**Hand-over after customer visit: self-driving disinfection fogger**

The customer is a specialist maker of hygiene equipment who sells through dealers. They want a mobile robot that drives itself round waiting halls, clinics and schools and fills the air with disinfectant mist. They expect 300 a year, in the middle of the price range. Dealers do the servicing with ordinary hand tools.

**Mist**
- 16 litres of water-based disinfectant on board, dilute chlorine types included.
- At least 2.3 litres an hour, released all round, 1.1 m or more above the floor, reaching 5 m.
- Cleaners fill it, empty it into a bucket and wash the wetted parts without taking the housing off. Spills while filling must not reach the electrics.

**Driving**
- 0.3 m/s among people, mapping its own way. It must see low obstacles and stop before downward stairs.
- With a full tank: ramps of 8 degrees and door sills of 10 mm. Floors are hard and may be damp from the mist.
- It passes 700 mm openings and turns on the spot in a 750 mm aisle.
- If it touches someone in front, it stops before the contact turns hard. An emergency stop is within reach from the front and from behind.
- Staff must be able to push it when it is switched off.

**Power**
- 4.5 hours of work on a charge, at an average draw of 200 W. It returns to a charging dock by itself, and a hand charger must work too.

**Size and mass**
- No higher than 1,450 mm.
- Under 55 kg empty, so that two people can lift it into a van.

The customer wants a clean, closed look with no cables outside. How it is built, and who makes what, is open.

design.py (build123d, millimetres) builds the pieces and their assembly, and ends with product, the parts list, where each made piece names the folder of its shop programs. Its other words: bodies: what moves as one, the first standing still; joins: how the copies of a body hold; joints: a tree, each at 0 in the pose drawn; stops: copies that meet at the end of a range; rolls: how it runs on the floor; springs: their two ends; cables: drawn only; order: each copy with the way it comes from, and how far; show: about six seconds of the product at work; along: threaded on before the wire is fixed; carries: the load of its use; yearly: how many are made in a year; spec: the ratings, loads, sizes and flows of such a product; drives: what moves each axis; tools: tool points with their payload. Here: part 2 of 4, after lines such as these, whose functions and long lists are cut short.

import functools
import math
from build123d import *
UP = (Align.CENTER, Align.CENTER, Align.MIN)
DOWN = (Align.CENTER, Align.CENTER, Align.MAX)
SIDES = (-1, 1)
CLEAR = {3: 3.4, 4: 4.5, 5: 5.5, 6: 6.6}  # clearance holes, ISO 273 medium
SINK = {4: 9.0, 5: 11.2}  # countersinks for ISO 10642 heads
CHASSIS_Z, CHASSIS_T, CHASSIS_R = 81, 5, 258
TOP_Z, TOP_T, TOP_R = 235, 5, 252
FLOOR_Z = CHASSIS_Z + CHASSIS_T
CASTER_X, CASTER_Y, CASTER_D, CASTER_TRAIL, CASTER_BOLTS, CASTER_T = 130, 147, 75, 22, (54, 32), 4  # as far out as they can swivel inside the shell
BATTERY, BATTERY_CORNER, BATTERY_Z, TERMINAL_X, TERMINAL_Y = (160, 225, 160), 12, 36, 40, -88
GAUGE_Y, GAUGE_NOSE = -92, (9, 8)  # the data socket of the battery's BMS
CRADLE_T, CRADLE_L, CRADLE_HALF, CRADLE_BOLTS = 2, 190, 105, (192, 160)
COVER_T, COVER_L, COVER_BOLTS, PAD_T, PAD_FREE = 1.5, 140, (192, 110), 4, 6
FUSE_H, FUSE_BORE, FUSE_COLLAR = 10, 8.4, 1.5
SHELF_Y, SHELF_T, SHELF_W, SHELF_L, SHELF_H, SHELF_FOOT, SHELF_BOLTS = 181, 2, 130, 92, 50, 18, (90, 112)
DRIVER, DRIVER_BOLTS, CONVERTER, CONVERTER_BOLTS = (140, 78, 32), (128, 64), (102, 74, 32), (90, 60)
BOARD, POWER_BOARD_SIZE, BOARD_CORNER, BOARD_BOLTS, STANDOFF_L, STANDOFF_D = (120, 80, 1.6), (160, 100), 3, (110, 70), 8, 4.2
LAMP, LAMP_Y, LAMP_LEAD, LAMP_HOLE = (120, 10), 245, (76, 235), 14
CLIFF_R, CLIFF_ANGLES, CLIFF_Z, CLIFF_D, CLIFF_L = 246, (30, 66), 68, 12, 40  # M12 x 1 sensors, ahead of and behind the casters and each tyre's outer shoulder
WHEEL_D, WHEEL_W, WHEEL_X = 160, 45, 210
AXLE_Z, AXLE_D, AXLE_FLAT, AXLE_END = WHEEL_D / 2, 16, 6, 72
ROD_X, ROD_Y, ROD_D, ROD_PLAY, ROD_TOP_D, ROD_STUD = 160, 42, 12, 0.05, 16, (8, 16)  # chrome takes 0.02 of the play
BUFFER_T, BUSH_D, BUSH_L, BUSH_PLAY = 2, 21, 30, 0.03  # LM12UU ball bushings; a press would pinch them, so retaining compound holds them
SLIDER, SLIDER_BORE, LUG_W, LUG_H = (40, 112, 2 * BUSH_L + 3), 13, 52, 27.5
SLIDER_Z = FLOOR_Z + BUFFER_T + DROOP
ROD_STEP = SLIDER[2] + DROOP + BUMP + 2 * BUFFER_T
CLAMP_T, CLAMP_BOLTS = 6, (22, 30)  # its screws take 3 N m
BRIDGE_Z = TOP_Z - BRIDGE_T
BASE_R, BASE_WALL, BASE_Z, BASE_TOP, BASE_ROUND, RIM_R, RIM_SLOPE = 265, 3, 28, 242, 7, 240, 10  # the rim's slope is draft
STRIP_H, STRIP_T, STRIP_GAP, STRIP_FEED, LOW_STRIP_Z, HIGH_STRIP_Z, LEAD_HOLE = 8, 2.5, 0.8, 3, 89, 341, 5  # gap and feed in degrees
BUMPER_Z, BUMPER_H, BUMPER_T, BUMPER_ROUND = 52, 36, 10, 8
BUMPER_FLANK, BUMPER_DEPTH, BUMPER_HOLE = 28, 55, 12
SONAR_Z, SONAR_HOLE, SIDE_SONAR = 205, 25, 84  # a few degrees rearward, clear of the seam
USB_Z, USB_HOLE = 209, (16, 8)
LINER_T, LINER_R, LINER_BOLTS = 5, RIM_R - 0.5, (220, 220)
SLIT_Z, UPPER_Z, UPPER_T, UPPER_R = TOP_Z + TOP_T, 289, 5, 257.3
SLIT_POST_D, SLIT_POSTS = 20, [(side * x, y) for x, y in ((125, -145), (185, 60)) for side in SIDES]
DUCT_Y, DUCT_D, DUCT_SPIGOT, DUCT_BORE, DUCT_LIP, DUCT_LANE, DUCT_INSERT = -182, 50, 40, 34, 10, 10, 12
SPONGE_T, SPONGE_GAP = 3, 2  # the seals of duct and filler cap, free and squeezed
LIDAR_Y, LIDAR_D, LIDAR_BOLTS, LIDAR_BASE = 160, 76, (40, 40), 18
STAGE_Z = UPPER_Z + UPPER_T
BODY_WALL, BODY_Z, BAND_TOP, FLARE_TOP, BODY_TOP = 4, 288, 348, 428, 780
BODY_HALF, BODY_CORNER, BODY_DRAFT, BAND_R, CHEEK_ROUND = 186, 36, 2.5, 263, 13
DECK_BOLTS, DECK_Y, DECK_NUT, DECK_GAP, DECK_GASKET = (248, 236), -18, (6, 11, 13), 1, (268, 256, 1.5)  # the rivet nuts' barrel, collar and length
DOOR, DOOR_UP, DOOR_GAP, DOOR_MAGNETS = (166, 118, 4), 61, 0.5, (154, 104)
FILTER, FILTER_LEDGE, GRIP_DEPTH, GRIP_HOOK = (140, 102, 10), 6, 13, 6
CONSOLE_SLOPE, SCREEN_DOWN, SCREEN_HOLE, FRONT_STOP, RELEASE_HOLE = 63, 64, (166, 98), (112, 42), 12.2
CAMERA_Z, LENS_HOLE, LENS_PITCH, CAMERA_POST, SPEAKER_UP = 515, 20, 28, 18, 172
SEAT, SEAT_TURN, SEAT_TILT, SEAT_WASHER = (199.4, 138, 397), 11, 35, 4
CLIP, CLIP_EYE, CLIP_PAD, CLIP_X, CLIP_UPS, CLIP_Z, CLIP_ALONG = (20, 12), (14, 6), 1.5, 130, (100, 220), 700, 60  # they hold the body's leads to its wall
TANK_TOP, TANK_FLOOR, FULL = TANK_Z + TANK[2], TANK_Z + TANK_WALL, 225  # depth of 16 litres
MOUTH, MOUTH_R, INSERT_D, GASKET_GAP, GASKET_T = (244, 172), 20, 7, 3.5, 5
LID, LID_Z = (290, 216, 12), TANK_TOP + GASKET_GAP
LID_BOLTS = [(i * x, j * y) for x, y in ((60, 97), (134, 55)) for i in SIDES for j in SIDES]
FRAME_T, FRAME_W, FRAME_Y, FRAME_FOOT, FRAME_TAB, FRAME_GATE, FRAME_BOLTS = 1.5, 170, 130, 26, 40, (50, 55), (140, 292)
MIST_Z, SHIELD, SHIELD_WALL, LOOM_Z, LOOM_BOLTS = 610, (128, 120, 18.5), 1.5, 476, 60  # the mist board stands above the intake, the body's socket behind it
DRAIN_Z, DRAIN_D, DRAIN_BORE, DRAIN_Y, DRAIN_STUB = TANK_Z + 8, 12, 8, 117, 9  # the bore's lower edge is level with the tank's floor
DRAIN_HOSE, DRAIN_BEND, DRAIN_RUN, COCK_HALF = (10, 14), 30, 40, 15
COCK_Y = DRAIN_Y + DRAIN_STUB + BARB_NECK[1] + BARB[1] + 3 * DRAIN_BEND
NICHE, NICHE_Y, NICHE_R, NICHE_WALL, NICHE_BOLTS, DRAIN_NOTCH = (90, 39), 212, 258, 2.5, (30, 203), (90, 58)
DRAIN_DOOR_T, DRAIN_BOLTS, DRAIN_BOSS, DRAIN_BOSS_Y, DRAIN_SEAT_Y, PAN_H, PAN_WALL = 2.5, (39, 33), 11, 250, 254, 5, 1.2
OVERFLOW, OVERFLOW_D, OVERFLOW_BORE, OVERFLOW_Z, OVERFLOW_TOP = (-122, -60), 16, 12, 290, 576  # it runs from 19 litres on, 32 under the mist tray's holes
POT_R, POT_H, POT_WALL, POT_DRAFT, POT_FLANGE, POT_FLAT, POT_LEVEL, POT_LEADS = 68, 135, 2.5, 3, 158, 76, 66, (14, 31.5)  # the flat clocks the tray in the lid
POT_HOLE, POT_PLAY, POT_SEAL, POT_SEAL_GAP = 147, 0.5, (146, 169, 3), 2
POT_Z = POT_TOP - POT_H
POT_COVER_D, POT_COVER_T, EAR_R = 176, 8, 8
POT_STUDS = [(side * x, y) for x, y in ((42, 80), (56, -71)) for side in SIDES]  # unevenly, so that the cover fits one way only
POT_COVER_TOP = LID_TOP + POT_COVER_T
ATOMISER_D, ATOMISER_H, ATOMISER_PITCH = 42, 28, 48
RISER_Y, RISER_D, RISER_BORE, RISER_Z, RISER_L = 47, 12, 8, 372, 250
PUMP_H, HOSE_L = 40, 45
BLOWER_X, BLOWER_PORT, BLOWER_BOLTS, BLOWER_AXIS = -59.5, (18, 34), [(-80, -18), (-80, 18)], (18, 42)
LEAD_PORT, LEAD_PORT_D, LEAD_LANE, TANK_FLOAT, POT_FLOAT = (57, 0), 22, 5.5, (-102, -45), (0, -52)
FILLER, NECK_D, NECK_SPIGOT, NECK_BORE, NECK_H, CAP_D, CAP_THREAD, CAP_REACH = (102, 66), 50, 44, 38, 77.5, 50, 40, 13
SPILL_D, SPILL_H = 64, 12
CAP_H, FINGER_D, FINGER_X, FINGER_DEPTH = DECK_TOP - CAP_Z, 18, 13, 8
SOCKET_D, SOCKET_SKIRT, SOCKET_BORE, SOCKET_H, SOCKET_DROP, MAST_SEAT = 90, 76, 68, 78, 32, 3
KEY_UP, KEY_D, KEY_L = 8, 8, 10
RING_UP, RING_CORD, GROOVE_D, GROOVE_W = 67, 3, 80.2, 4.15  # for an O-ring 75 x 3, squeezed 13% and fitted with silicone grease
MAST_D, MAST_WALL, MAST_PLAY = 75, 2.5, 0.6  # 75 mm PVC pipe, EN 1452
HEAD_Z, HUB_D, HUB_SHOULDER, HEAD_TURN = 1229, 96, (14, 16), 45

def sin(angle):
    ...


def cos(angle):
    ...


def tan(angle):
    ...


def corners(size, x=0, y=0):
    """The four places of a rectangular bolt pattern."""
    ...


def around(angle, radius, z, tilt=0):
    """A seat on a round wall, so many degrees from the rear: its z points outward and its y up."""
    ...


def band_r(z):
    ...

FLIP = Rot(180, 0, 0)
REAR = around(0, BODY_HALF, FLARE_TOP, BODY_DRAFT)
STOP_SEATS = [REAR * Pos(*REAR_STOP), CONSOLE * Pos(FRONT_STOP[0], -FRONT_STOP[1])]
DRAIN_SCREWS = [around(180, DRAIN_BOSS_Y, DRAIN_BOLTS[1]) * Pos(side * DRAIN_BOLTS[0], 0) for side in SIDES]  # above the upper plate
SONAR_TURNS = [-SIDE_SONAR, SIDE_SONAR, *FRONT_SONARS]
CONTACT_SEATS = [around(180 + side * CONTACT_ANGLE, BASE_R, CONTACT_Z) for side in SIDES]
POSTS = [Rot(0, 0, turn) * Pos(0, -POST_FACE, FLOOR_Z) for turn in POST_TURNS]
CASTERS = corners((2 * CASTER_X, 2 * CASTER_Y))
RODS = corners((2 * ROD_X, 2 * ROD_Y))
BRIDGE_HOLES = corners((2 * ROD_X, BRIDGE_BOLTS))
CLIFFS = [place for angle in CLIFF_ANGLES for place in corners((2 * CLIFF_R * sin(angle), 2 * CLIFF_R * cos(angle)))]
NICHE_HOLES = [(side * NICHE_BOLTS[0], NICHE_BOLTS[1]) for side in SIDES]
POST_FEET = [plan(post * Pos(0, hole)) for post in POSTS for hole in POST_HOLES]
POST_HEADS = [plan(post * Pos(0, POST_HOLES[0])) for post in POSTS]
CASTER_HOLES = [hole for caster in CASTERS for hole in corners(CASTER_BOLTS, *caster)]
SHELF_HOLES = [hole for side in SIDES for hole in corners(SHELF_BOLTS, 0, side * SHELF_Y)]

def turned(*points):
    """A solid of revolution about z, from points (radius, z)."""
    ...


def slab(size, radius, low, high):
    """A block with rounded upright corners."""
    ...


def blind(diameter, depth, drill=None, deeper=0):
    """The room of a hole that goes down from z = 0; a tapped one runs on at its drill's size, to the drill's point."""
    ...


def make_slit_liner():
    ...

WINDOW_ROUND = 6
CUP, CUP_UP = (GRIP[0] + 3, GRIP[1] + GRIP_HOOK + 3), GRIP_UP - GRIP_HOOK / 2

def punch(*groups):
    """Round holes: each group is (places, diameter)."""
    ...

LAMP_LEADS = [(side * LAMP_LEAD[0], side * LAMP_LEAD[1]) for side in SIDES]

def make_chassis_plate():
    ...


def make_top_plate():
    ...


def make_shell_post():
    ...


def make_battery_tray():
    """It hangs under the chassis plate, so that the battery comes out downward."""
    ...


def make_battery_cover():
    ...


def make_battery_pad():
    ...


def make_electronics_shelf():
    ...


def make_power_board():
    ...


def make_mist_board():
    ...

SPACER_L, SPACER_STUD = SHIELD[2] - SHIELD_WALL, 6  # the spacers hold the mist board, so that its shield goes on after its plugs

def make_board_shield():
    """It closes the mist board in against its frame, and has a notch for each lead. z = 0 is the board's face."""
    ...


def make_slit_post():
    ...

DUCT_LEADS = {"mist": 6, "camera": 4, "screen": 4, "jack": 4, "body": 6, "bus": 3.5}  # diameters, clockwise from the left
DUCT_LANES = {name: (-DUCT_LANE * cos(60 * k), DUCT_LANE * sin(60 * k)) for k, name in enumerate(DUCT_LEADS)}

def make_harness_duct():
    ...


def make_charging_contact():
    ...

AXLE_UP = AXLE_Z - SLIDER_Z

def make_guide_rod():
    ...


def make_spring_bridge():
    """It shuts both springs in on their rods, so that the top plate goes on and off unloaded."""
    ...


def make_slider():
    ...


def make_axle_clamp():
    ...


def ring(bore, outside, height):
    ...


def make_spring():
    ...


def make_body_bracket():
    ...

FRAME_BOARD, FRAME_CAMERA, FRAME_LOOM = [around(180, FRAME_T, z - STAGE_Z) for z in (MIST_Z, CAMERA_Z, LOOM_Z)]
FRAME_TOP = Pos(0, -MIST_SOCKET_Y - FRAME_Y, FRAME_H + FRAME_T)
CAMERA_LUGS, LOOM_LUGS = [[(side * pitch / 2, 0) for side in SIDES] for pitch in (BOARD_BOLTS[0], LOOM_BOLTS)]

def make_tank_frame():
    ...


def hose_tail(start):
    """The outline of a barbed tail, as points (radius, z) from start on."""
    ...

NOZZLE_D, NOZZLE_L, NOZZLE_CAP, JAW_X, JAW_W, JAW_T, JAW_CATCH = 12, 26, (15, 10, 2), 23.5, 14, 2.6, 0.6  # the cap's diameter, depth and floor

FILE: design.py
def make_drain_niche():
    """The cock is stowed in its clip, and comes out on its hose to reach a bucket. z = 0 is the upper plate."""
    corner, axis, gap = (Align.CENTER, Align.MIN, Align.MIN), DRAIN_Z - STAGE_Z, NOZZLE_D - 2 * JAW_CATCH
    with BuildPart() as niche:
        with Locations((0, NICHE_Y - NICHE_WALL)):
            Box(NICHE[0] + 2 * NICHE_WALL, NICHE_R, NICHE[1] + NICHE_WALL, align=corner)
        with Locations((0, NICHE_Y)):
            Box(NICHE[0], NICHE_R, NICHE[1], align=corner, mode=Mode.SUBTRACT)
        Cylinder(NICHE_R, 2 * NICHE[1], align=UP, mode=Mode.INTERSECT)
        with Locations((-NICHE[0] / 2, COCK_Y - DRAIN_HOSE[1] / 2 - 2)):
            Box(4 * NICHE_WALL, NICHE_R, axis + DRAIN_HOSE[1] / 2 + 2, align=corner, mode=Mode.SUBTRACT)
        with Locations(*NICHE_HOLES):
            add(slab((14, 2 * (NICHE_Y - NICHE_BOLTS[1]) - 4), 0.4, 0, 3))
            Hole(CLEAR[4] / 2)
        with BuildSketch(Plane.YZ.offset(JAW_X)):
            with Locations((COCK_Y + 7, axis)):
                Rectangle(COCK_Y + 7 - NICHE_Y, gap + 2 * JAW_T, align=(Align.MAX, Align.CENTER))
                RectangleRounded(2 * (COCK_Y + 4 - NICHE_Y), gap, 3, mode=Mode.SUBTRACT)
                Polygon((0, -gap / 2 - 1.5), (0, gap / 2 + 1.5), (-4, gap / 2), (-4, -gap / 2), align=None, mode=Mode.SUBTRACT)
            with Locations((COCK_Y, axis)):
                Circle(NOZZLE_D / 2, mode=Mode.SUBTRACT)
        extrude(amount=JAW_W / 2, both=True)
        with Locations(*DRAIN_SCREWS):
            Box(DRAIN_BOSS + 2, DRAIN_BOSS + 2, 10, align=DOWN)
            Cylinder(2.5, 8, align=DOWN, mode=Mode.SUBTRACT)  # for a heat-set insert
    return niche.part


def make_drain_door():
    """It shuts the cock away behind two screws, and its pan catches the drips. z = 0 is the upper plate."""
    low, top, width = BODY_Z + DOOR_GAP - STAGE_Z, NICHE[1] - DOOR_GAP, DRAIN_NOTCH[0] - 2 * DOOR_GAP
    corner, pan, floor = (Align.CENTER, Align.MIN, Align.MIN), NICHE[0] - 2, 0.3

    def drum(inset):
        return turned((0, low), (band_r(STAGE_Z + low) - inset, low), (band_r(STAGE_Z + top) - inset, top), (0, top))

    with BuildPart() as door:
        with BuildSketch(Plane.XZ) as outline:
            with Locations((0, low)):
                Rectangle(width, top - low, align=(Align.CENTER, Align.MIN))
            fillet(outline.vertices().group_by(Axis.Y)[-1], WINDOW_ROUND - DOOR_GAP)
        extrude(amount=-2 * BAND_R)
        add(drum(DRAIN_DOOR_T), mode=Mode.SUBTRACT)
        with Locations((0, NICHE_Y + 1, floor)):
            Box(pan, BAND_R, PAN_H - floor, align=corner)
        with Locations((0, NICHE_Y + 1 + PAN_WALL, floor + PAN_WALL)):
            Box(pan - 2 * PAN_WALL, NICHE_R - NICHE_Y - 1 - PAN_WALL, PAN_H, align=corner, mode=Mode.SUBTRACT)
        with Locations(*DRAIN_SCREWS):
            Cylinder(DRAIN_BOSS / 2 - 0.2, 20, align=UP)
            with Locations((0, 0, DRAIN_SEAT_Y - DRAIN_BOSS_Y)):
                Cylinder(4, 20, align=UP, mode=Mode.SUBTRACT)
            Cylinder(CLEAR[4] / 2, 20, align=UP, mode=Mode.SUBTRACT)
        add(drum(0), mode=Mode.INTERSECT)
    return door.part


def make_lid_gasket():
    with BuildPart() as gasket:
        with BuildSketch():
            RectangleRounded(*LID[:2], 21)
            RectangleRounded(*MOUTH, MOUTH_R, mode=Mode.SUBTRACT)
            add(punch((LID_BOLTS, 11.5)), mode=Mode.SUBTRACT)
        extrude(amount=GASKET_T)
    return gasket.part


LID_BORES = [((0, 0), POT_HOLE), (FILLER, NECK_SPIGOT + 0.2)]
LID_TAPS = [([TANK_FLOAT], 10, 1.5), (POT_STUDS, 5, 0.8)]


def pot_outline(play=0):
    """The mist tray's flange; with play, its seat in the lid."""
    with BuildSketch() as flange:
        Circle(POT_FLANGE / 2 + play)
        split(bisect_by=Plane.XZ.offset(POT_FLAT + play), keep=Keep.BOTTOM)
    return flange.sketch


def make_tank_lid():
    """The mist tray hangs loose in its seat, flush with the floor of the gasket's step."""
    with BuildPart() as lid:
        with BuildSketch():
            RectangleRounded(*LID[:2], 21)
            add(punch((LID_BOLTS, CLEAR[5]), *[([place], size) for place, size in LID_BORES], *[tap[:2] for tap in LID_TAPS]), mode=Mode.SUBTRACT)
        extrude(amount=LID[2])
        with BuildSketch(Plane.XY.offset(LID[2])):
            add(pot_outline(POT_PLAY))
        extrude(amount=-POT_SEAL_GAP - POT_WALL, mode=Mode.SUBTRACT)
        with Locations((0, 0, LID[2])):
            Cylinder(POT_SEAL[1] / 2 + POT_PLAY, POT_SEAL_GAP, align=DOWN, mode=Mode.SUBTRACT)
    return lid.part


POT_COVER_BORES = [((0, 0), SOCKET_SKIRT + 0.2), (LEAD_PORT, LEAD_PORT_D)]
POT_COVER_TAPS = [([POT_FLOAT], 10, 1.5), (BLOWER_BOLTS, 3, 0.5)]


def make_tray_cover():
    """It carries mast socket, blower and float, and comes off with four knurled nuts."""
    with BuildPart() as cover:
        with BuildSketch() as outline:
            Circle(POT_COVER_D / 2)
            with Locations(*POT_STUDS):
                Circle(EAR_R)
            fillet([point for point in outline.vertices() if any((point.center() - stud).length < EAR_R + 0.01 and abs(point.center().length - POT_COVER_D / 2) < 0.01 for stud in POT_STUDS)], 6)
            add(punch((POT_STUDS, CLEAR[5]), *[([place], size) for place, size in POT_COVER_BORES], *[tap[:2] for tap in POT_COVER_TAPS]), mode=Mode.SUBTRACT)
            with Locations((BLOWER_X, 0)):
                RectangleRounded(*BLOWER_PORT, 5, mode=Mode.SUBTRACT)
        extrude(amount=POT_COVER_T)
    return cover.part


def make_tray_gasket():
    return ring(*POT_SEAL)


@functools.cache
def pot_form(inset):
    """The room in the mist tray and above its flange; at a negative inset, the tray's outside."""
    depth, mouth = POT_H - POT_WALL - inset, POT_R - inset
    with BuildPart() as form:
        with BuildSketch(Plane.XZ) as profile:
            Polygon((0, -depth), (mouth - depth * tan(POT_DRAFT), -depth), (mouth + inset * tan(POT_DRAFT), inset), (POT_FLANGE, inset), (POT_FLANGE, 5), (0, 5), align=None)
            bends = profile.vertices().filter_by_position(Axis.X, 1, POT_FLANGE - 1).sort_by(Axis.Y)
            fillet(bends[0], 5 - inset)
            fillet(profile.vertices().filter_by_position(Axis.X, 1, POT_FLANGE - 1).sort_by(Axis.Y)[-1], 5 + inset)
        revolve(axis=Axis.Z)
    return form.part


ATOMISERS = corners((ATOMISER_PITCH, ATOMISER_PITCH))
POT_HOLES = [
    (around(90, POT_R + POT_WALL - POT_LEADS[1] * tan(POT_DRAFT), -POT_LEADS[1]), POT_LEADS[0]),
    *[(Pos(*place, -POT_H) * FLIP, size) for place, size in (*[(place, CLEAR[4]) for place in ATOMISERS], ((0, 0), 10.2), ((0, RISER_Y), RISER_D + 0.1))],
    *[(around(turn, POT_R + POT_WALL - (POT_H - POT_LEVEL - 6) * tan(POT_DRAFT), POT_LEVEL + 6 - POT_H), 12) for turn in (45, 225)]]


def make_mist_tray():
    with BuildPart() as pot:
        add(pot_form(-POT_WALL))
        add(pot_form(0), mode=Mode.SUBTRACT)
        extrude(pot_outline(), amount=-POT_H, mode=Mode.INTERSECT)
        add([seat * Pos(0, 0, 1) * blind(size, POT_WALL + 2) for seat, size in POT_HOLES], mode=Mode.SUBTRACT)
    return pot.part


def make_riser():
    return ring(RISER_BORE, RISER_D, RISER_L)


SOCKET_KEY = around(180, SOCKET_D / 2, MAST_SEAT + KEY_UP)


def make_mast_socket():
    bore, skirt = (MAST_D + MAST_PLAY) / 2, SOCKET_SKIRT / 2
    with BuildPart() as socket:
        add(turned((SOCKET_BORE / 2, -SOCKET_DROP), (skirt - 1, -SOCKET_DROP), (skirt, 1 - SOCKET_DROP), (skirt, 0), (SOCKET_D / 2, 0), (SOCKET_D / 2, SOCKET_H),
                   (bore + 1, SOCKET_H), (bore, SOCKET_H - 2), (bore, MAST_SEAT), (SOCKET_BORE / 2, MAST_SEAT)))
        with Locations((0, 0, RING_UP)):
            Cylinder(GROOVE_D / 2, GROOVE_W, mode=Mode.SUBTRACT)
        with Locations(SOCKET_KEY):
            Cylinder(KEY_D / 2 + 0.05, 2 * KEY_L, mode=Mode.SUBTRACT)
    return socket.part


def make_mast_key():
    return turned((0, 0), (KEY_D / 2, 0), (KEY_D / 2, KEY_L), (0, KEY_L))


def make_filler_neck():
    end, spigot = NECK_H - CAP_REACH - 3, NECK_SPIGOT / 2
    return turned((NECK_BORE / 2, -LID[2]), (spigot - 0.5, -LID[2]), (spigot, 0.5 - LID[2]), (spigot, 0), (NECK_D / 2, 0), (NECK_D / 2, NECK_H),
                  (CAP_THREAD / 2, NECK_H), (CAP_THREAD / 2, end), (NECK_BORE / 2, end))


CAP_RELIEF = (37, 4)


def make_filler_cap():
    thread, relief = CAP_THREAD / 2, CAP_RELIEF[0] / 2
    with BuildPart() as cap:
        add(turned((0, -CAP_REACH), (thread - 1.5, -CAP_REACH), (thread, 1.5 - CAP_REACH), (thread, -CAP_RELIEF[1]), (relief, -CAP_RELIEF[1]), (relief, 0),
                   (CAP_D / 2, 0), (CAP_D / 2, CAP_H - 0.5), (CAP_D / 2 - 0.5, CAP_H), (0, CAP_H)))
        with Locations(*[(side * FINGER_X, 0, CAP_H) for side in SIDES]):
            Cylinder(FINGER_D / 2, FINGER_DEPTH, align=DOWN, mode=Mode.SUBTRACT)
    return cap.part


def make_cap_seal():
    return ring(CAP_RELIEF[0] - 1, NECK_D, SPONGE_T)


def make_spill_ring():
    """It hugs the filler neck under the deck, and keeps spills out of the body."""
    return ring(NECK_D - 2, SPILL_D, SPILL_H)


def make_filter_frame():
    """With the filter out, the body's plug is reached through it. A land backs the filter round the door's finger cup."""
    with BuildPart() as frame:
        add(slab((DOOR[0] + 20, DOOR[1] + 18), 10, -3.5, 0))
        add(slab((FILTER[0] + 5, FILTER[1] + 5), 8.5, -FILTER[2] - 2.5, 0))
        add(slab((FILTER[0] + 1, FILTER[1] + 1), 6.5, -FILTER[2] - 0.5, 0), mode=Mode.SUBTRACT)
        with BuildSketch():
            RectangleRounded(FILTER[0] - 2 * FILTER_LEDGE, FILTER[1] - 2 * FILTER_LEDGE, 5)
            with Locations((0, CUP_UP)):
                RectangleRounded(CUP[0] + 2 * FILTER_LEDGE, CUP[1] + 2 * FILTER_LEDGE, 5, mode=Mode.SUBTRACT)
        extrude(amount=-FILTER[2] - 3, mode=Mode.SUBTRACT)
        with Locations(*corners(DOOR_MAGNETS)):
            Cylinder(3.1, 2, align=DOWN, mode=Mode.SUBTRACT)
    return frame.part


def make_air_filter():
    """It is notched round the door's finger cup."""
    with BuildPart() as foam:
        with BuildSketch():
            RectangleRounded(*FILTER[:2], 6)
            with Locations((0, CUP_UP + CUP[1] / 2)):
                RectangleRounded(CUP[0] + 2, 2 * CUP[1] + 2, 6, mode=Mode.SUBTRACT)
        extrude(amount=FILTER[2])
    return foam.part


def make_camera_window():
    return slab((2 * LENS_PITCH + LENS_HOLE + 16, LENS_HOLE + 16), 6, 0, 2)



ALONG_X = Rot(0, 90, 0)
HUB_BEARINGS, HUB_R, HUB_HALF, STATOR_R = (-19.5, 7.5), 60, 20, 51


def make_hub_stator():
    """The fixed axle, with its flat and the bore for the lead, the wound stator, and inside it the brake's magnet, springs and plates."""
    with BuildPart() as stator:
        with Locations(ALONG_X):
            add(turned((3.5, -AXLE_END), (AXLE_D / 2, -AXLE_END), (AXLE_D / 2, -27), (8.5, -27), (8.5, -9.5), (12, -9.5), (12, -9), (23, -9), (23, -15), (40, -15), (40, -12), (STATOR_R, -12),
                       (STATOR_R, 12), (40, 12), (40, 9.5), (24, 9.5), (24, 6.7), (39, 6.7), (39, 4.3), (12, 4.3), (12, 7.5), (8.5, 7.5), (8.5, 17.5), (0, 17.5), (0, -30), (3.5, -30)))
        with Locations((-AXLE_END, 0, -AXLE_FLAT)):
            Box(AXLE_END - 28, AXLE_D, AXLE_D, align=(Align.MIN, Align.CENTER, Align.MAX), mode=Mode.SUBTRACT)
    return stator.part


def make_hub_rotor():
    """The rim with its magnets, both side covers and the brake's friction disc."""
    with BuildPart() as rotor:
        with Locations(ALONG_X):
            add(turned((9.5, -21.5), (22, -21.5), (25, -HUB_HALF), (HUB_R, -HUB_HALF), (HUB_R, HUB_HALF), (25, HUB_HALF), (22, 21.5), (0, 21.5), (0, 18.5), (15, 18.5), (15, 17.5),
                       (17.5, 17.5), (17.5, 4.5), (38, 4.5), (38, 6.5), (22, 6.5), (22, 16), (STATOR_R + 4, 16), (STATOR_R + 4, 12), (STATOR_R + 0.7, 12), (STATOR_R + 0.7, -12), (STATOR_R + 4, -12),
                       (STATOR_R + 4, -16), (22, -16), (22, -9.5), (17.5, -9.5), (17.5, -19.5), (15, -19.5), (15, -20), (9.5, -20)))
            with PolarLocations(HUB_R - 4, 6):
                Cylinder(3, 2 * HUB_HALF + 3)
    return rotor.part


def make_tyre():
    with BuildPart() as tyre:
        with Locations(ALONG_X * Pos(0, 0, -WHEEL_W / 2)):
            add(ring(2 * HUB_R, WHEEL_D, WHEEL_W))
        fillet(tyre.edges().filter_by(GeomType.CIRCLE).group_by(SortBy.RADIUS)[-1], 8)
        with Locations(*[ALONG_X * Pos(0, 0, x - 1) for x in (-7, 7)]):
            add(ring(WHEEL_D - 4, WHEEL_D + 2, 2), mode=Mode.SUBTRACT)
    return tyre.part


CASTER_TOP = CHASSIS_Z - CASTER_T


def make_caster_plate():
    with BuildPart() as plate:
        add(slab((CASTER_BOLTS[0] + 16, CASTER_BOLTS[1] + 16), 6, CASTER_TOP, CHASSIS_Z))
        add(turned((0, 56), (6.5, 56), (6.5, 58), (5, 58), (5, CASTER_TOP), (0, CASTER_TOP)))
        with Locations(*[Pos(*place, CASTER_TOP) * FLIP for place in corners(CASTER_BOLTS)]):
            CounterSinkHole(CLEAR[5] / 2, SINK[5] / 2, counter_sink_angle=90)
    return plate.part


def make_caster_fork():
    top = CASTER_TOP - 0.05
    with BuildPart() as fork:
        with BuildSketch(Plane.YZ):
            with Locations((-CASTER_TRAIL, CASTER_D / 2)):
                Circle(13)
            Polygon((-CASTER_TRAIL - 12, CASTER_D / 2), (-CASTER_TRAIL + 8, CASTER_D / 2 - 9), (12, 50), (12, 74), (-24, 74), align=None)
            with Locations((-CASTER_TRAIL, CASTER_D / 2)):
                Circle(6.05, mode=Mode.SUBTRACT)
        extrude(amount=8.9, both=True)
        add(turned((0, 73), (8, 73), (13, 75.5), (13, top), (0, top)))
        add(turned((0, 55.7), (6.8, 55.7), (6.8, 58.05), (5.05, 58.05), (5.05, top), (0, top)), mode=Mode.SUBTRACT)
    return fork.part


def make_caster_wheel():
    with BuildPart() as wheel:
        half = [(9, 6), (9, CASTER_D / 2 - 2), (11, CASTER_D / 2), (19, CASTER_D / 2), (22, CASTER_D / 2 - 3), (22, 29), (18, 27), (18, 10), (22, 8), (22, 0)]
        with Locations(ALONG_X):
            add(turned(*[(r, x) for x, r in half], *[(r, -x) for x, r in half[::-1]]))
    return wheel.part


def make_battery():
    with BuildPart() as pack:
        add(slab(BATTERY, BATTERY_CORNER, 0, BATTERY[2]))
        fillet(pack.edges().filter_by(Plane.XY), 3)
        with Locations(*[(side * TERMINAL_X, TERMINAL_Y, BATTERY[2] + 4) for side in SIDES]):
            Cylinder(8, 4, align=DOWN)
            Cylinder(3, 14, align=DOWN, mode=Mode.SUBTRACT)
        with Locations((0, GAUGE_Y, BATTERY[2] + 4)):
            Cylinder(7, 4, align=DOWN)
            Cylinder(GAUGE_NOSE[0] / 2, GAUGE_NOSE[1], align=DOWN, mode=Mode.SUBTRACT)
    return pack.part


def make_battery_plug():
    with BuildPart() as plug:
        Cylinder((GAUGE_NOSE[0] + PLUG_GRIP) / 2, GAUGE_NOSE[1], align=DOWN)
        Cylinder(6.5, 12, align=UP)
        with Locations(around(0, 0, 6)):
            Cylinder(4, 16, align=UP)
    return plug.part


def make_battery_fuse():
    with BuildPart() as fuse:
        add(slab((20, 20), 3, 0, FUSE_H))
        Hole(FUSE_BORE / 2)
    return fuse.part


def make_fuse_bush():
    """It keeps the screw off the lug, so that the current has to pass the fuse."""
    bore, sleeve = 3.1, FUSE_BORE / 2 - 0.2
    return turned((bore, -FUSE_H), (sleeve, -FUSE_H), (sleeve, 0), (7, 0), (7, FUSE_COLLAR), (bore, FUSE_COLLAR))


def make_ring_lug(bore=6.4):
    with BuildPart() as lug:
        Cylinder(bore / 2 + 2.8, 1, align=UP)
        with Locations((0, -9)):
            Box(6, 12, 1, align=UP)
        with Locations((0, -17, 3)):
            Cylinder(3, 8, rotation=(90, 0, 0))
        Hole(bore / 2)
    return lug.part


def finned_case(flange, case, bolts, screw):
    with BuildPart() as unit:
        add(slab(flange, 3, 0, 2))
        Box(*case, align=UP)
        with Locations((0, 0, case[2])):
            with GridLocations(1, 9, 1, 7):
                Box(case[0], 5, 6, align=DOWN, mode=Mode.SUBTRACT)
        with Locations(*corners(bolts)):
            Hole(CLEAR[screw] / 2)
    return unit.part


def make_wheel_driver():
    return finned_case(DRIVER, (DRIVER[0] - 28, *DRIVER[1:]), DRIVER_BOLTS, 4)


def make_mist_converter():
    return finned_case(CONVERTER, (CONVERTER[0] - 28, *CONVERTER[1:]), CONVERTER_BOLTS, 4)


COMPUTER, PLUG_L, PLUG_GRIP = (98, BOARD[1], 45), 32, 0.06  # a plug spreads its socket's springs by so much
USB_NOSE, TERMINAL_NOSE = (12, 4.5, 9), (16, 7, 7)  # USB type A, and a four-way 3.81 mm terminal block
USB_PORTS = [around(-90, COMPUTER[0] / 2, z) * Pos(side * 13, 0) for z in (12, 28) for side in SIDES]
TERMINAL_PORTS = [around(90, COMPUTER[0] / 2, 20) * Pos(side * 13, 0) for side in SIDES]


def make_computer():
    """Its sockets are in its sides, where the plugs have room."""
    with BuildPart() as computer:
        add(finned_case(BOARD, COMPUTER, BOARD_BOLTS, 3))
        for ports, nose in ((USB_PORTS, USB_NOSE), (TERMINAL_PORTS, TERMINAL_NOSE)):
            with Locations(*ports):
                Box(*nose, align=DOWN, mode=Mode.SUBTRACT)
    return computer.part


def make_plug(nose):
    with BuildPart() as plug:
        Box(nose[0], nose[1] + PLUG_GRIP, nose[2], align=DOWN)
        add(slab((nose[0] + 4, nose[1] + 4), 2, 0, PLUG_L - 10))
        Cylinder(3.5, PLUG_L, align=UP)
    return plug.part


LOOM_SHELL, MIST_SHELL, LOOM_NOSE, LOOM_HOOD = (50, 22, 14), (46, 22, 14), 9, 10


def make_loom_socket(shell):
    with BuildPart() as socket:
        add(slab((LOOM_BOLTS + 12, 12), 3, 0, 2))
        add(slab(shell, 4, 0, shell[2]))
        add(slab((shell[0] - 6, shell[1] - 6), 2, shell[2] - LOOM_NOSE, shell[2]), mode=Mode.SUBTRACT)
        with Locations(*LOOM_LUGS):
            Hole(CLEAR[3] / 2)
    return socket.part


def make_loom_plug(shell):
    with BuildPart() as plug:
        add(slab((shell[0] - 6, shell[1] - 6 + PLUG_GRIP), 2, -LOOM_NOSE, 0))
        add(slab(shell, 2, 0, LOOM_HOOD))
    return plug.part


def make_board_spacer():
    with BuildPart() as spacer:
        with BuildSketch():
            RegularPolygon(2.75, 6, major_radius=False)
        extrude(amount=SPACER_L)
        Cylinder(1.5, SPACER_STUD, align=DOWN)
        with Locations((0, 0, SPACER_L)):
            Cylinder(1.5, 8, align=DOWN, mode=Mode.SUBTRACT)
    return spacer.part


def make_cable_clip():
    with BuildPart() as clip:
        add(slab(CLIP, 2, 0, CLIP_PAD))
        Box(CLIP_EYE[0] + 2 * CLIP_PAD, 6, CLIP_EYE[1] + 2 * CLIP_PAD, align=UP)
        with Locations((0, 0, CLIP_PAD)):
            Box(CLIP_EYE[0], 6, CLIP_EYE[1], align=UP, mode=Mode.SUBTRACT)
    return clip.part


def make_duct_insert():
    with BuildPart() as insert:
        with BuildSketch():
            Circle(DUCT_BORE / 2 + 1.2)
            add(punch(*[([DUCT_LANES[name]], diameter) for name, diameter in DUCT_LEADS.items()]), mode=Mode.SUBTRACT)
        extrude(amount=DUCT_INSERT)
    return insert.part


def make_cliff_sensor():
    return turned((0, 1), (4.5, 1), (4.5, 0), (CLIFF_D / 2, 0), (CLIFF_D / 2, CLIFF_L - 6), (5, CLIFF_L - 6), (5, CLIFF_L), (0, CLIFF_L))


def make_lidar_base():
    with BuildPart() as base:
        add(turned((0, 0), (LIDAR_D / 2, 0), (LIDAR_D / 2, LIDAR_BASE), (6, LIDAR_BASE), (6, LIDAR_BASE + 6), (9, LIDAR_BASE + 6), (9, LIDAR_BASE + 9), (0, LIDAR_BASE + 9)))
        with Locations(*corners(LIDAR_BOLTS)):
            Cylinder(1.5, 7, align=UP, mode=Mode.SUBTRACT)
    return base.part


def make_lidar_head():
    with BuildPart() as head:
        add(turned((6.05, 0.05), (35, 0.05), (35, 20), (32, 23), (0, 23), (0, 9.1), (9.1, 9.1), (9.1, 5.95), (6.05, 5.95)))
        with Locations(*[around(180, 35, 12) * Pos(side * 9, 0, 1) for side in SIDES]):
            Cylinder(6, 6, align=DOWN, mode=Mode.SUBTRACT)
    return head.part


def make_sonar_sleeve():
    return turned((10, -8), (SONAR_HOLE / 2 - 0.5, -8), (SONAR_HOLE / 2 + 1, -BASE_WALL - 0.5), (SONAR_HOLE / 2 + 0.2, -BASE_WALL - 0.5), (SONAR_HOLE / 2 + 0.2, 0), (23, 0), (23, 1.5), (20, 3), (10, 3))


def make_sonar():
    return turned((0, -20), (10, -20), (10, 2), (8, 2), (8, 1), (0, 1))


def make_usb_socket():
    with BuildPart() as socket:
        add(slab((USB_HOLE[0] - 0.2, USB_HOLE[1] - 0.2), 3.4, -16, 0))
        add(slab((USB_HOLE[0] + 4, USB_HOLE[1] + 4), 5.5, 0, 1))
        add(slab((9, 3.2), 1.5, -6, 1), mode=Mode.SUBTRACT)  # USB type C receptacle
    return socket.part


def band(points, start, arc):
    """A strip of the section (radius, z) round the shell, from so many degrees past the rear."""
    with BuildPart() as strip:
        with BuildSketch(Plane.XZ.rotated((0, 0, start - 90))):
            Polygon(*points, align=None)
        revolve(axis=Axis.Z, revolution_arc=arc)
    return strip.part


def light_strip(radius, arc):
    top, out = STRIP_H / 2, radius + STRIP_T
    return band([(radius, -top), (out - 1, -top), (out, 1 - top), (out, top - 1), (out - 1, top), (radius, top)], STRIP_GAP / 2, arc - STRIP_GAP)


def make_safety_edge():
    """A foam crescent with a contact strip under its skin: thin on the flanks, which only brush past, and deep ahead."""
    side, tip = BASE_R + BUMPER_T, BASE_R + BUMPER_DEPTH
    nose = (side - tip * sin(BUMPER_FLANK)) / (1 - sin(BUMPER_FLANK))
    with BuildPart() as edge:
        with BuildSketch(Plane.XY.offset(-BUMPER_H / 2)):
            with BuildLine():
                flank = CenterArc((0, 0), side, 0, BUMPER_FLANK)
                front = CenterArc((0, tip - nose), nose, BUMPER_FLANK, 180 - 2 * BUMPER_FLANK)
                other = CenterArc((0, 0), side, 180 - BUMPER_FLANK, BUMPER_FLANK)
                for a, b in ((flank, front), (front, other), (other, flank)):
                    Line(a @ 1, b @ 0)
            make_face()
        extrude(amount=BUMPER_H)
        fillet([rim for rim in edge.edges().filter_by(Plane.XY) if rim.center().Y > 1], BUMPER_ROUND)
        Cylinder(BASE_R, BUMPER_H, mode=Mode.SUBTRACT)
        split(bisect_by=Plane.XZ.offset(-2), keep=Keep.BOTTOM)
    return edge.part


def make_stop_button():
    return turned((0, -45), (10, -45), (10, -16), (11, -16), (11, 0), (14.5, 0), (14.5, 7), (9, 7), (9, 14), (20, 14), (20, 21), (16, 25), (0, 27))


def make_stop_cap():
    """A soft splash cap that is pressed together with the mushroom."""
    with BuildPart() as cap:
        add(turned((24.5, 5), (27, 5), (27, 28), (24, 31), (0, 32), (0, 27), (16, 25), (19.4, 21), (19.4, 14), (24.5, 12)))
        with PolarLocations(27.3, 24):
            with Locations((0, 0, 14)):
                Cylinder(1.2, 20, align=UP, mode=Mode.SUBTRACT)
    return cap.part


def make_power_button():
    return turned((0, -36), (10, -36), (10, -16), (11, -16), (11, 0), (15, 0), (15, 1.5), (13, 3), (9, 3), (9, 2), (8, 2), (8, 3.5), (0, 3.5))


def make_release_button():
    return turned((0, -20), (5, -20), (5, -13), (6, -13), (6, 0), (8, 0), (8, 1.5), (7, 2.5), (4.5, 2.5), (4.5, 4), (0, 4))


def panel_part(face):
    """A lamp or socket with an M8 x 1 barrel; face: its front, as points (radius, z)."""
    return turned((0, -13), (3.25, -13), (3.25, -8), (4, -8), (4, 0), (5, 0), (5, 2), *face)


def make_screen():
    with BuildPart() as screen:
        add(slab((SCREEN_HOLE[0] + 14, SCREEN_HOLE[1] + 12), 8, 0, 3))
        add(slab((SCREEN_HOLE[0] - 1, SCREEN_HOLE[1] - 1), 6, -18, 0))
        add(slab((154, 86), 1, 2.5, 3), mode=Mode.SUBTRACT)
    return screen.part


def make_depth_camera():
    with BuildPart() as camera:
        add(slab((BOARD[0], 16), 4, 0, 2))
        add(slab((90, 25), 10, 0, 24))
        with Locations(*[(side * BOARD_BOLTS[0] / 2, 0) for side in SIDES]):
            Hole(CLEAR[3] / 2)
        with Locations(*[(x, 0, 24) for x in (-LENS_PITCH, 0, LENS_PITCH)]):
            Cylinder(5, 1.5, align=DOWN, mode=Mode.SUBTRACT)
    return camera.part


def make_speaker():
    return turned((22, 0), (25, 0), (25, -3), (14, -10), (14, -17), (0, -17), (0, -5), (8, -6))


BLOWER_W, SCROLL_R = 25, 37
BLOWER_HUB = Pos(0, *BLOWER_AXIS) * ALONG_X


def make_blower_housing():
    with BuildPart() as housing:
        with Locations((-7.5, 0)):
            add(slab((BLOWER_W + 15, 52), 4, 0, 3))
        Box(BLOWER_W, BLOWER_PORT[1] + 4, BLOWER_AXIS[1], align=UP)
        with Locations(BLOWER_HUB):
            Cylinder(SCROLL_R, BLOWER_W)
            Cylinder(SCROLL_R - 2, BLOWER_W - 4, mode=Mode.SUBTRACT)
            Cylinder(24, BLOWER_W, align=DOWN, mode=Mode.SUBTRACT)
        Box(BLOWER_PORT[0], BLOWER_PORT[1] - 0.5, BLOWER_AXIS[1] - 2, align=UP, mode=Mode.SUBTRACT)
        with Locations(BLOWER_HUB):
            add(turned((0, -1), (11, -1), (11, 11), (0, 11)))
        with Locations(*[(x - BLOWER_X, y) for x, y in BLOWER_BOLTS]):
            Hole(CLEAR[3] / 2)
    return housing.part


def make_blower_wheel():
    with BuildPart() as wheel:
        add(turned((0, -3), (13, -3), (13, 8), (31, 8), (31, 9.5), (11.05, 9.5), (11.05, -1.05), (0, -1.05)))
        with PolarLocations(27, 18):
            Box(7, 1, 18, rotation=(0, 0, 25))
    return wheel.part


def make_atomiser():
    with BuildPart() as unit:
        add(turned((2, 0), (ATOMISER_D / 2, 0), (ATOMISER_D / 2, ATOMISER_H - 2), (ATOMISER_D / 2 - 2, ATOMISER_H), (12, ATOMISER_H), (10, ATOMISER_H - 4), (0, ATOMISER_H - 4), (0, 10), (2, 10)))
    return unit.part


def make_pump():
    with BuildPart() as pump:
        with Locations((0, -12)):
            add(slab((36, 50), 8, -PUMP_H, 0))
        add(turned((0, 0), (RISER_D / 2, 0), (RISER_D / 2, 9), (RISER_D / 2 + 0.3, 9), (RISER_D / 2 - 0.5, 14), (0, 14)))
        with Locations((0, 0, 14)):
            Cylinder(RISER_BORE / 2, PUMP_H + 8, align=DOWN, mode=Mode.SUBTRACT)
        with Locations(around(180, 0, 10 - PUMP_H)):
            Cylinder(5, 20, align=UP, mode=Mode.SUBTRACT)
    return pump.part


def make_drain_valve():
    return turned((0, -40), (13, -40), (13, 0), (5, 0), (5, 9), (2.5, 9), (2.5, -8), (0, -8))


TANK_STEM, POT_STEM = 345, POT_H - POT_LEVEL + 20


def float_switch(length, thread, diameter, *floats):
    """floats: how far their middles lie under the lid."""
    with BuildPart() as switch:
        add(turned((0, -length), (6, -length), (6, 2 - length), (3.5, 2 - length), (3.5, 0), (5, 0), (5, thread), (0, thread)))
        with Locations(*[(0, 0, -depth) for depth in floats]):
            Cylinder(diameter / 2, 18)
        with BuildSketch():
            RegularPolygon(6.5, 6, major_radius=False)
        extrude(amount=-4)
    return switch.part

BALL_D, STEM_D, LEVER_UP, LEVER = 15, 6, 12, (8, 24, 5)


def make_drain_cock():
    """The lever turns between two lugs."""
    with BuildPart() as body:
        with Locations(Rot(0, -90, 0)):
            nozzle = -COCK_HALF - NOZZLE_L
            add(turned((DRAIN_BORE / 2, nozzle), (NOZZLE_D / 2, nozzle), (NOZZLE_D / 2, -COCK_HALF), (10, -COCK_HALF), (10, COCK_HALF), *hose_tail(COCK_HALF)))
        with Locations((0, 0, 5)):
            Cylinder(9.5, LEVER_UP - 5, align=UP)
        with Locations((-LEVER[0] / 2 - 1, 5.5, LEVER_UP), (5.5, -LEVER[0] / 2 - 1, LEVER_UP)):
            Cylinder(1, 3, align=UP)
        Sphere(BALL_D / 2 + 0.05, mode=Mode.SUBTRACT)
        Cylinder(STEM_D / 2 + 0.05, LEVER_UP, align=UP, mode=Mode.SUBTRACT)
    return body.part


def make_drain_lever():
    with BuildPart() as lever:
        Sphere(BALL_D / 2)
        Cylinder(STEM_D / 2, LEVER_UP + 1, align=UP)
        with BuildSketch(Plane.XY.offset(LEVER_UP + 0.05)):
            with Locations((0, (LEVER[1] - LEVER[0] / 2) / 2)):
                SlotCenterToCenter(LEVER[1] - LEVER[0] / 2, LEVER[0], rotation=90)
        extrude(amount=LEVER[2])
        Cylinder(DRAIN_BORE / 2, 2 * BALL_D, rotation=(90, 0, 0), mode=Mode.SUBTRACT)
    return lever.part


def make_drain_hose():
    """As it lies stowed, from the drain pipe's tail round to the cock's."""
    with BuildPart() as hose:
        with BuildLine() as path:
            stub = Line((0, DRAIN_Y + DRAIN_STUB + 1), (0, COCK_Y - 3 * DRAIN_BEND))
            bend = JernArc(stub @ 1, stub % 1, DRAIN_BEND, 90)
            run = Line(bend @ 1, bend @ 1 - (DRAIN_RUN, 0))
            loop = JernArc(run @ 1, run % 1, DRAIN_BEND, -180)
            Line(loop @ 1, (-COCK_HALF - 1, COCK_Y))
        with BuildSketch(Plane(stub @ 0, z_dir=stub % 0)):
            Circle(DRAIN_HOSE[1] / 2)
            Circle(DRAIN_HOSE[0] / 2, mode=Mode.SUBTRACT)
        sweep(path=path.line)
    return hose.part


def make_hose_clamp():
    with BuildPart() as clamp:
        with BuildSketch():
            Circle(DRAIN_HOSE[1] / 2 + 0.4)
            Rectangle(5, DRAIN_HOSE[1] / 2 + 2.5, align=(Align.CENTER, Align.MIN))
            Circle(DRAIN_HOSE[1] / 2 - 0.2, mode=Mode.SUBTRACT)
        extrude(amount=6)
    return clamp.part


def make_overflow_valve():
    """A duckbill: it lets liquid out, and keeps the blower's air and the fog in."""
    with BuildPart() as valve:
        add(ring(OVERFLOW_D - 0.4, OVERFLOW_D + 3, 10))
        with BuildSketch():
            Circle(OVERFLOW_D / 2 + 1.5)
        with BuildSketch(Plane.XY.offset(-18)):
            Ellipse(OVERFLOW_D / 2 + 1, 1.5)
        loft()
        add(turned((0, 0), (OVERFLOW_BORE / 2, 0), (0, -17)), mode=Mode.SUBTRACT)
    return valve.part


def make_nozzle_cap():
    bore, (outside, depth, floor) = NOZZLE_D / 2 - 0.2, NOZZLE_CAP
    return turned((0, 0), (bore, 0), (bore, -depth), (outside / 2, -depth), (outside / 2, floor - 1), (outside / 2 - 1, floor), (0, floor))


LEAD_LANES = [(LEAD_LANE * cos(angle), LEAD_LANE * sin(angle)) for angle in range(30, 390, 60)]


def make_lead_insert():
    with BuildPart() as insert:
        with BuildSketch():
            Circle(LEAD_PORT_D / 2 + 0.8)
            add(punch((LEAD_LANES, 3)), mode=Mode.SUBTRACT)
        extrude(amount=POT_COVER_T)
    return insert.part


def make_grommet():
    hole, bore = LAMP_HOLE / 2, LAMP_HOLE / 2 - 1.5
    return turned((bore, -1.5), (hole + 2, -1.5), (hole + 2, 0), (hole, 0), (hole, CHASSIS_T), (hole + 2, CHASSIS_T), (hole + 2, CHASSIS_T + 1.5), (bore, CHASSIS_T + 1.5))


def make_o_ring():
    with BuildPart() as seal:
        Torus((MAST_D + RING_CORD) / 2, RING_CORD / 2)
    return seal.part


NUT_THREAD = (-5.5, -16)  # its bore is plain through the collar, the wall and the bulge


def make_rivet_nut():
    start, end = NUT_THREAD
    return turned((0, end - 2), (INSERT_D / 2, end - 2), (INSERT_D / 2, 0), (5.5, 0), (5.5, GASKET_GAP), (2.75, GASKET_GAP), (2.75, start), (2.5, start), (2.5, end), (0, end))


def make_deck_nut():
    barrel, collar, length = DECK_NUT
    return turned((2, -length), (barrel / 2, -length), (barrel / 2, 0), (collar / 2, 0), (collar / 2, DECK_GAP), (2.25, DECK_GAP), (2.25, NUT_THREAD[0]), (2, NUT_THREAD[0]))


def make_knurled_nut():
    return turned((2.5, 0), (5, 0), (5, 6.5), (10, 6.5), (10, 11.5), (2.5, 11.5))


HEX_KEY = {3: 2, 4: 2.5, 5: 3, 6: 4}
BUTTON_HEAD = {3: (5.7, 1.65), 4: (7.6, 2.2), 5: (9.5, 2.75), 6: (10.5, 3.3)}


@functools.cache
def screw(size, length, sunk=False):
    """An ISO 7380 button head screw, or an ISO 10642 countersunk one."""
    across, high = BUTTON_HEAD[size]
    shank = [(0, -length), (0.39 * size, -length), (size / 2, 0.11 * size - length)]
    if sunk:
        head, high = [(size / 2, -0.62 * size), (1.12 * size, 0), (0, 0)], 0
    else:
        head = [(size / 2, 0), (across / 2, 0), (across / 2, 0.15 * high), (0.45 * across, 0.4 * high), (0.35 * across, 0.75 * high), (0.22 * across, high), (0, high)]
    with BuildPart() as body:
        add(turned(*shank, *head))
        with BuildSketch(Plane.XY.offset(high)):
            RegularPolygon(HEX_KEY[size] / 2, 6, major_radius=False)
        extrude(amount=-0.4 * size, mode=Mode.SUBTRACT)
    return body.part


def nut(size, flats, height):
    with BuildPart() as body:
        with BuildSketch():
            RegularPolygon(flats / 2, 6, major_radius=False)
            Circle(size / 2, mode=Mode.SUBTRACT)
        extrude(amount=height)
    return body.part


# ---- Places

def level(places, z, turn=Location()):
    return [Pos(*place, z) * turn for place in places]


def on(seat, places, z=0, turn=Location()):
    return [seat * place for place in level(places, z, turn)]


def behind(seat, depth):
    """The back of a panel: z points inward."""
    return seat * Pos(0, 0, -depth) * FLIP


DRIVES = [Rot(0, 0, 180), Location()]  # left, right
HUBS = [drive * Pos(WHEEL_X, 0, AXLE_Z) for drive in DRIVES]
SLIDERS = [drive * Pos(ROD_X, 0, SLIDER_Z) for drive in DRIVES]
CLAMP_UP = AXLE_UP - AXLE_FLAT - CLAMP_T
SHELVES = [Pos(0, side * SHELF_Y, FLOOR_Z) for side in SIDES]  # rear, front
POWER_BOARD, COMPUTER_SEAT = [shelf * Pos(0, 0, SHELF_H - SHELF_T + STANDOFF_L) for shelf in SHELVES]
FRAMES = [Rot(0, 0, turn) * Pos(0, FRAME_Y, STAGE_Z) for turn in (180, 0)]  # rear, front
MIST_BOARD = FRAMES[0] * FRAME_BOARD * Pos(0, 0, STANDOFF_L - FRAME_T)
BODY_SOCKET = FRAMES[0] * FRAME_LOOM * Pos(0, 0, STANDOFF_L - FRAME_T)
BODY_PLUG = BODY_SOCKET * Pos(0, 0, LOOM_SHELL[2])
MIST_SOCKET = FRAMES[0] * FRAME_TOP * Pos(0, 0, STANDOFF_L - FRAME_T)
MIST_PLUG = MIST_SOCKET * Pos(0, 0, MIST_SHELL[2])
CAMERA = FRAMES[1] * FRAME_CAMERA * Pos(0, 0, CAMERA_POST - FRAME_T)
STANDOFFS = [*[(seat, corners(BOARD_BOLTS)) for seat in (POWER_BOARD, COMPUTER_SEAT, MIST_BOARD)], (BODY_SOCKET, LOOM_LUGS), (MIST_SOCKET, LOOM_LUGS)]
USB_PLUGS, TERMINAL_PLUGS = [[COMPUTER_SEAT * port for port in ports] for ports in (USB_PORTS, TERMINAL_PORTS)]
CHEEKS = [around(side * 90, BODY_HALF, FLARE_TOP, BODY_DRAFT) for side in SIDES]  # left, right
LOW_CLIP = behind(REAR * Pos(15 - CLIP_X, 10), BODY_WALL)
REAR_CLIPS = [[behind(REAR * Pos(side * CLIP_X, up), BODY_WALL) for up in CLIP_UPS] for side in SIDES]
SIDE_CLIPS = [[behind(cheek * Pos(side * way * CLIP_ALONG, CLIP_Z - FLARE_TOP), BODY_WALL) * Rot(0, 0, 90) for way in SIDES] for side, cheek in zip(SIDES, CHEEKS)]
TERMINAL_Z = BATTERY_Z + BATTERY[2] + 4
TERMINALS = [Pos(-TERMINAL_X, TERMINAL_Y, TERMINAL_Z), Pos(TERMINAL_X, TERMINAL_Y, TERMINAL_Z + FUSE_H)]  # minus, plus
GAUGE_PLUG = Pos(0, GAUGE_Y, TERMINAL_Z)
NUT_H, ROD_NUT_H = 5.2, 6.8
CONTACT_BACKS = [behind(seat, BASE_WALL + 0.15) for seat in CONTACT_SEATS]
CONTACT_LUGS = [seat * Pos(0, 0, NUT_H) for seat in CONTACT_BACKS]  # between two nuts, so that no plastic lies in the joint
SONARS = [around(turn, BASE_R, SONAR_Z) for turn in SONAR_TURNS]
BUTTONS = [STOP_SEATS[0] * Pos(0, 0, 1), STOP_SEATS[1]]
BLOWER = Pos(BLOWER_X, 0, POT_COVER_TOP)
DRAIN_COCK = Pos(0, COCK_Y, DRAIN_Z)
HOSE_CLAMPS = [around(180, DRAIN_Y + DRAIN_STUB + 3, DRAIN_Z), DRAIN_COCK * around(-90, COCK_HALF + 3, 0)]
PUMP = Pos(0, RISER_Y, TANK_FLOOR + PUMP_H)
POT_FLOOR = POT_Z + POT_WALL
HEAD = Pos(0, 0, HEAD_Z) * Rot(0, 0, HEAD_TURN)

if __name__ == "__main__":
    hub_stator, hub_rotor, tyre, slider, axle_clamp = make_hub_stator(), make_hub_rotor(), make_tyre(), make_slider(), make_axle_clamp()
    inner_ring, outer_ring, bush, buffer = ring(17, 22.8, 10), ring(22.9, 35, 10), ring(ROD_D, BUSH_D, BUSH_L), ring(ROD_D - 0.4, 17, BUFFER_T)
    guide_rod, spring, shell_post, slit_post, shelf = make_guide_rod(), make_spring(), make_shell_post(), make_slit_post(), make_electronics_shelf()
    caster_plate, caster_fork, caster_wheel = make_caster_plate(), make_caster_fork(), make_caster_wheel()
    contact, lug, sleeve, sonar, bracket, frame = make_charging_contact(), make_ring_lug(), make_sonar_sleeve(), make_sonar(), make_body_bracket(), make_tank_frame()
    standoff, long_standoff, lamp, seat_washer = ring(3, STANDOFF_D, STANDOFF_L), ring(3, STANDOFF_D, CAMERA_POST), slab(LAMP, 2, -5, 0), ring(CLEAR[4], 16, SEAT_WASHER)
    rivet_nut, atomiser, stop_button, magnet = make_rivet_nut(), make_atomiser(), make_stop_button(), turned((0, 0), (3, 0), (3, 2), (0, 2))
    contact_nut, button_nut, panel_nut, grommet = nut(6, 10, NUT_H), nut(22, 27, 4), nut(8, 13, 4), make_grommet()
    quarter_strip, bridge, rod_nut, cliff_sensor, cliff_nut = light_strip(BASE_R, 90), make_spring_bridge(), nut(ROD_STUD[0], 13, ROD_NUT_H), make_cliff_sensor(), nut(CLIFF_D, 18, 6)
    usb_plug, terminal_plug, cable_clip, hose_clamp = make_plug(USB_NOSE), make_plug(TERMINAL_NOSE), make_cable_clip(), make_hose_clamp()
    spacer, deck_nut, knurled_nut, heat_insert = make_board_spacer(), make_deck_nut(), make_knurled_nut(), turned((2, 0), (2.5, 0), (2.5, -6), (2, -6))
    assembly = Compound(children=[
        Pos(0, 0, CHASSIS_Z) * make_chassis_plate(),  # Chassis plate-1
        *[place * caster_plate for place in level(CASTERS, 0)],  # Caster plate
        *[place * caster_fork for place in level(CASTERS, 0)],  # Caster fork
        *[place * Pos(0, -CASTER_TRAIL, CASTER_D / 2) * caster_wheel for place in level(CASTERS, 0)],  # Caster wheel
        *[place * screw(5, 10, True) for place in level(CASTER_HOLES, CASTER_TOP, FLIP)],  # Caster screw
        *[place * cliff_sensor for place in level(CLIFFS, CLIFF_Z)],  # Cliff sensor
        *[place * cliff_nut for place in level(CLIFFS, CHASSIS_Z, FLIP)],  # Sensor nut
        *[Pos(0, side * LAMP_Y, CHASSIS_Z) * lamp for side in SIDES],  # Floor lamp
        *[place * grommet for place in level(LAMP_LEADS, CHASSIS_Z)],  # Grommet
        *[place * shell_post for place in POSTS],  # Shell post
        *[place * screw(4, 10) for place in level(POST_FEET, CHASSIS_Z, FLIP)],  # Post screw
        *[place * hub_stator for place in HUBS],  # Hub motor stator
        *[place * hub_rotor for place in HUBS],  # Hub motor rotor
        *[place * tyre for place in HUBS],  # Tyre
        *[place * Pos(x, 0) * ALONG_X * inner_ring for place in HUBS for x in HUB_BEARINGS],  # Hub bearing inner ring
        *[place * Pos(x, 0) * ALONG_X * outer_ring for place in HUBS for x in HUB_BEARINGS],  # Hub bearing outer ring
        *[place * slider for place in SLIDERS],  # Slider
        *[place * bush for z in (0, BUSH_L) for place in level(RODS, SLIDER_Z + z)],  # Guide bush
        *[place * Pos(0, 0, CLAMP_UP) * axle_clamp for place in SLIDERS],  # Axle clamp
        *[hole * screw(6, 16) for place in SLIDERS for hole in on(place, corners(CLAMP_BOLTS), CLAMP_UP, FLIP)],  # Clamp screw
        *[place * guide_rod for place in level(RODS, FLOOR_Z)],  # Guide rod
        *[place * buffer for z in (FLOOR_Z, FLOOR_Z + ROD_STEP - BUFFER_T) for place in level(RODS, z)],  # Buffer
        *[place * rod_nut for place in level(RODS, CHASSIS_Z, FLIP) + level(RODS, TOP_Z)],  # Rod nut
        *[place * spring for place in level(RODS, SLIDER_Z + SLIDER[2])],  # Spring
        *[Pos(side * ROD_X, 0, BRIDGE_Z) * bridge for side in SIDES],  # Spring bridge
        Pos(0, 0, CHASSIS_Z - CRADLE_T) * Rot(0, 0, 90) * make_battery_tray(),  # Battery tray-1
        *[place * screw(5, 8) for place in level(corners(CRADLE_BOLTS), CHASSIS_Z - CRADLE_T, FLIP)],  # Battery screw
        Pos(0, 0, BATTERY_Z) * make_battery(),  # Battery-1
        GAUGE_PLUG * make_battery_plug(),  # Battery plug-1
        Pos(0, 0, BATTERY_Z + BATTERY[2] + PAD_T - PAD_FREE) * make_battery_pad(),  # Battery pad-1
        Pos(0, 0, FLOOR_Z) * Rot(0, 0, 90) * make_battery_cover(),  # Battery cover-1
        *[place * screw(4, 6) for place in level(corners(COVER_BOLTS), FLOOR_Z + COVER_T)],  # Cover screw
        Pos(TERMINAL_X, TERMINAL_Y, TERMINAL_Z) * make_battery_fuse(),  # Battery fuse-1
        *[place * lug for place in (TERMINALS[0], *CONTACT_LUGS)],  # Ring lug
        TERMINALS[1] * make_ring_lug(FUSE_BORE),  # Fuse lug-1
        TERMINALS[1] * Pos(0, 0, 1) * make_fuse_bush(),  # Fuse bush-1
        TERMINALS[0] * Pos(0, 0, 1) * screw(6, 12),  # Terminal screw-1
        TERMINALS[1] * Pos(0, 0, 1 + FUSE_COLLAR) * screw(6, 20),  # Fuse screw-1
        SHELVES[0] * make_wheel_driver(),  # Wheel driver-1
        SHELVES[1] * make_mist_converter(),  # Mist converter-1
        *[place * screw(4, 6) for seat, bolts in zip(SHELVES, (DRIVER_BOLTS, CONVERTER_BOLTS)) for place in on(seat, corners(bolts), 2)],  # Driver screw
        *[place * shelf for place in SHELVES],  # Electronics shelf
        *[place * screw(4, 6) for place in level(SHELF_HOLES, FLOOR_Z + SHELF_T)],  # Shelf screw
        *[place * standoff for seat, places in STANDOFFS for place in on(seat, places, -STANDOFF_L)],  # Standoff
        POWER_BOARD * make_power_board(),  # Power board-1
        COMPUTER_SEAT * make_computer(),  # Navigation computer-1
        *[place * usb_plug for place in USB_PLUGS],  # USB plug
        *[place * terminal_plug for place in TERMINAL_PLUGS],  # Terminal plug
        MIST_BOARD * make_mist_board(),  # Mist board-1
        *[place * spacer for place in on(MIST_BOARD, corners(BOARD_BOLTS), BOARD[2])],  # Board spacer
        MIST_BOARD * Pos(0, 0, BOARD[2]) * make_board_shield(),  # Board shield-1
        *[place * screw(3, 8) for place in on(MIST_BOARD, corners(BOARD_BOLTS), BOARD[2] + SHIELD[2])],  # Shield screw
        BODY_SOCKET * make_loom_socket(LOOM_SHELL),  # Body socket-1
        BODY_PLUG * make_loom_plug(LOOM_SHELL),  # Body plug-1
        MIST_SOCKET * make_loom_socket(MIST_SHELL),  # Mist socket-1
        MIST_PLUG * make_loom_plug(MIST_SHELL),  # Mist plug-1
        *[place * screw(3, 8) for (seat, places), z in zip(STANDOFFS[:2] + STANDOFFS[3:], (BOARD[2], 2, 2, 2)) for place in on(seat, places, z)],  # Board screw
        Pos(0, 0, TOP_Z) * make_top_plate(),  # Top plate-1
        *[place * screw(4, 10, True) for place in level(POST_HEADS, SLIT_Z)],  # Top screw
        *[place * screw(5, 12) for place in level(BRIDGE_HOLES, SLIT_Z)],  # Bridge screw
        Pos(0, LIDAR_Y, SLIT_Z) * make_lidar_base(),  # Lidar base-1
        Pos(0, LIDAR_Y, SLIT_Z + LIDAR_BASE) * make_lidar_head(),  # Lidar head-1
        *[place * screw(3, 10) for place in level(corners(LIDAR_BOLTS, 0, LIDAR_Y), TOP_Z, FLIP)],  # Lidar screw
        *[place * slit_post for place in level(SLIT_POSTS, SLIT_Z)],  # Slit post
        *[place * screw(6, 16) for place in level(SLIT_POSTS, TOP_Z, FLIP) + level(SLIT_POSTS, STAGE_Z)],  # Slit post screw
        Pos(0, 0, SLIT_Z) * make_slit_liner(),  # Slit liner-1
        *[place * screw(4, 10) for place in level(corners(LINER_BOLTS), SLIT_Z + LINER_T)],  # Liner screw
        Pos(0, DUCT_Y, SLIT_Z) * make_harness_duct(),  # Harness duct-1
        Pos(0, DUCT_Y, UPPER_Z - (SPONGE_GAP + SPONGE_T) / 2) * ring(DUCT_SPIGOT - 1, DUCT_D, SPONGE_T),  # Duct seal-1
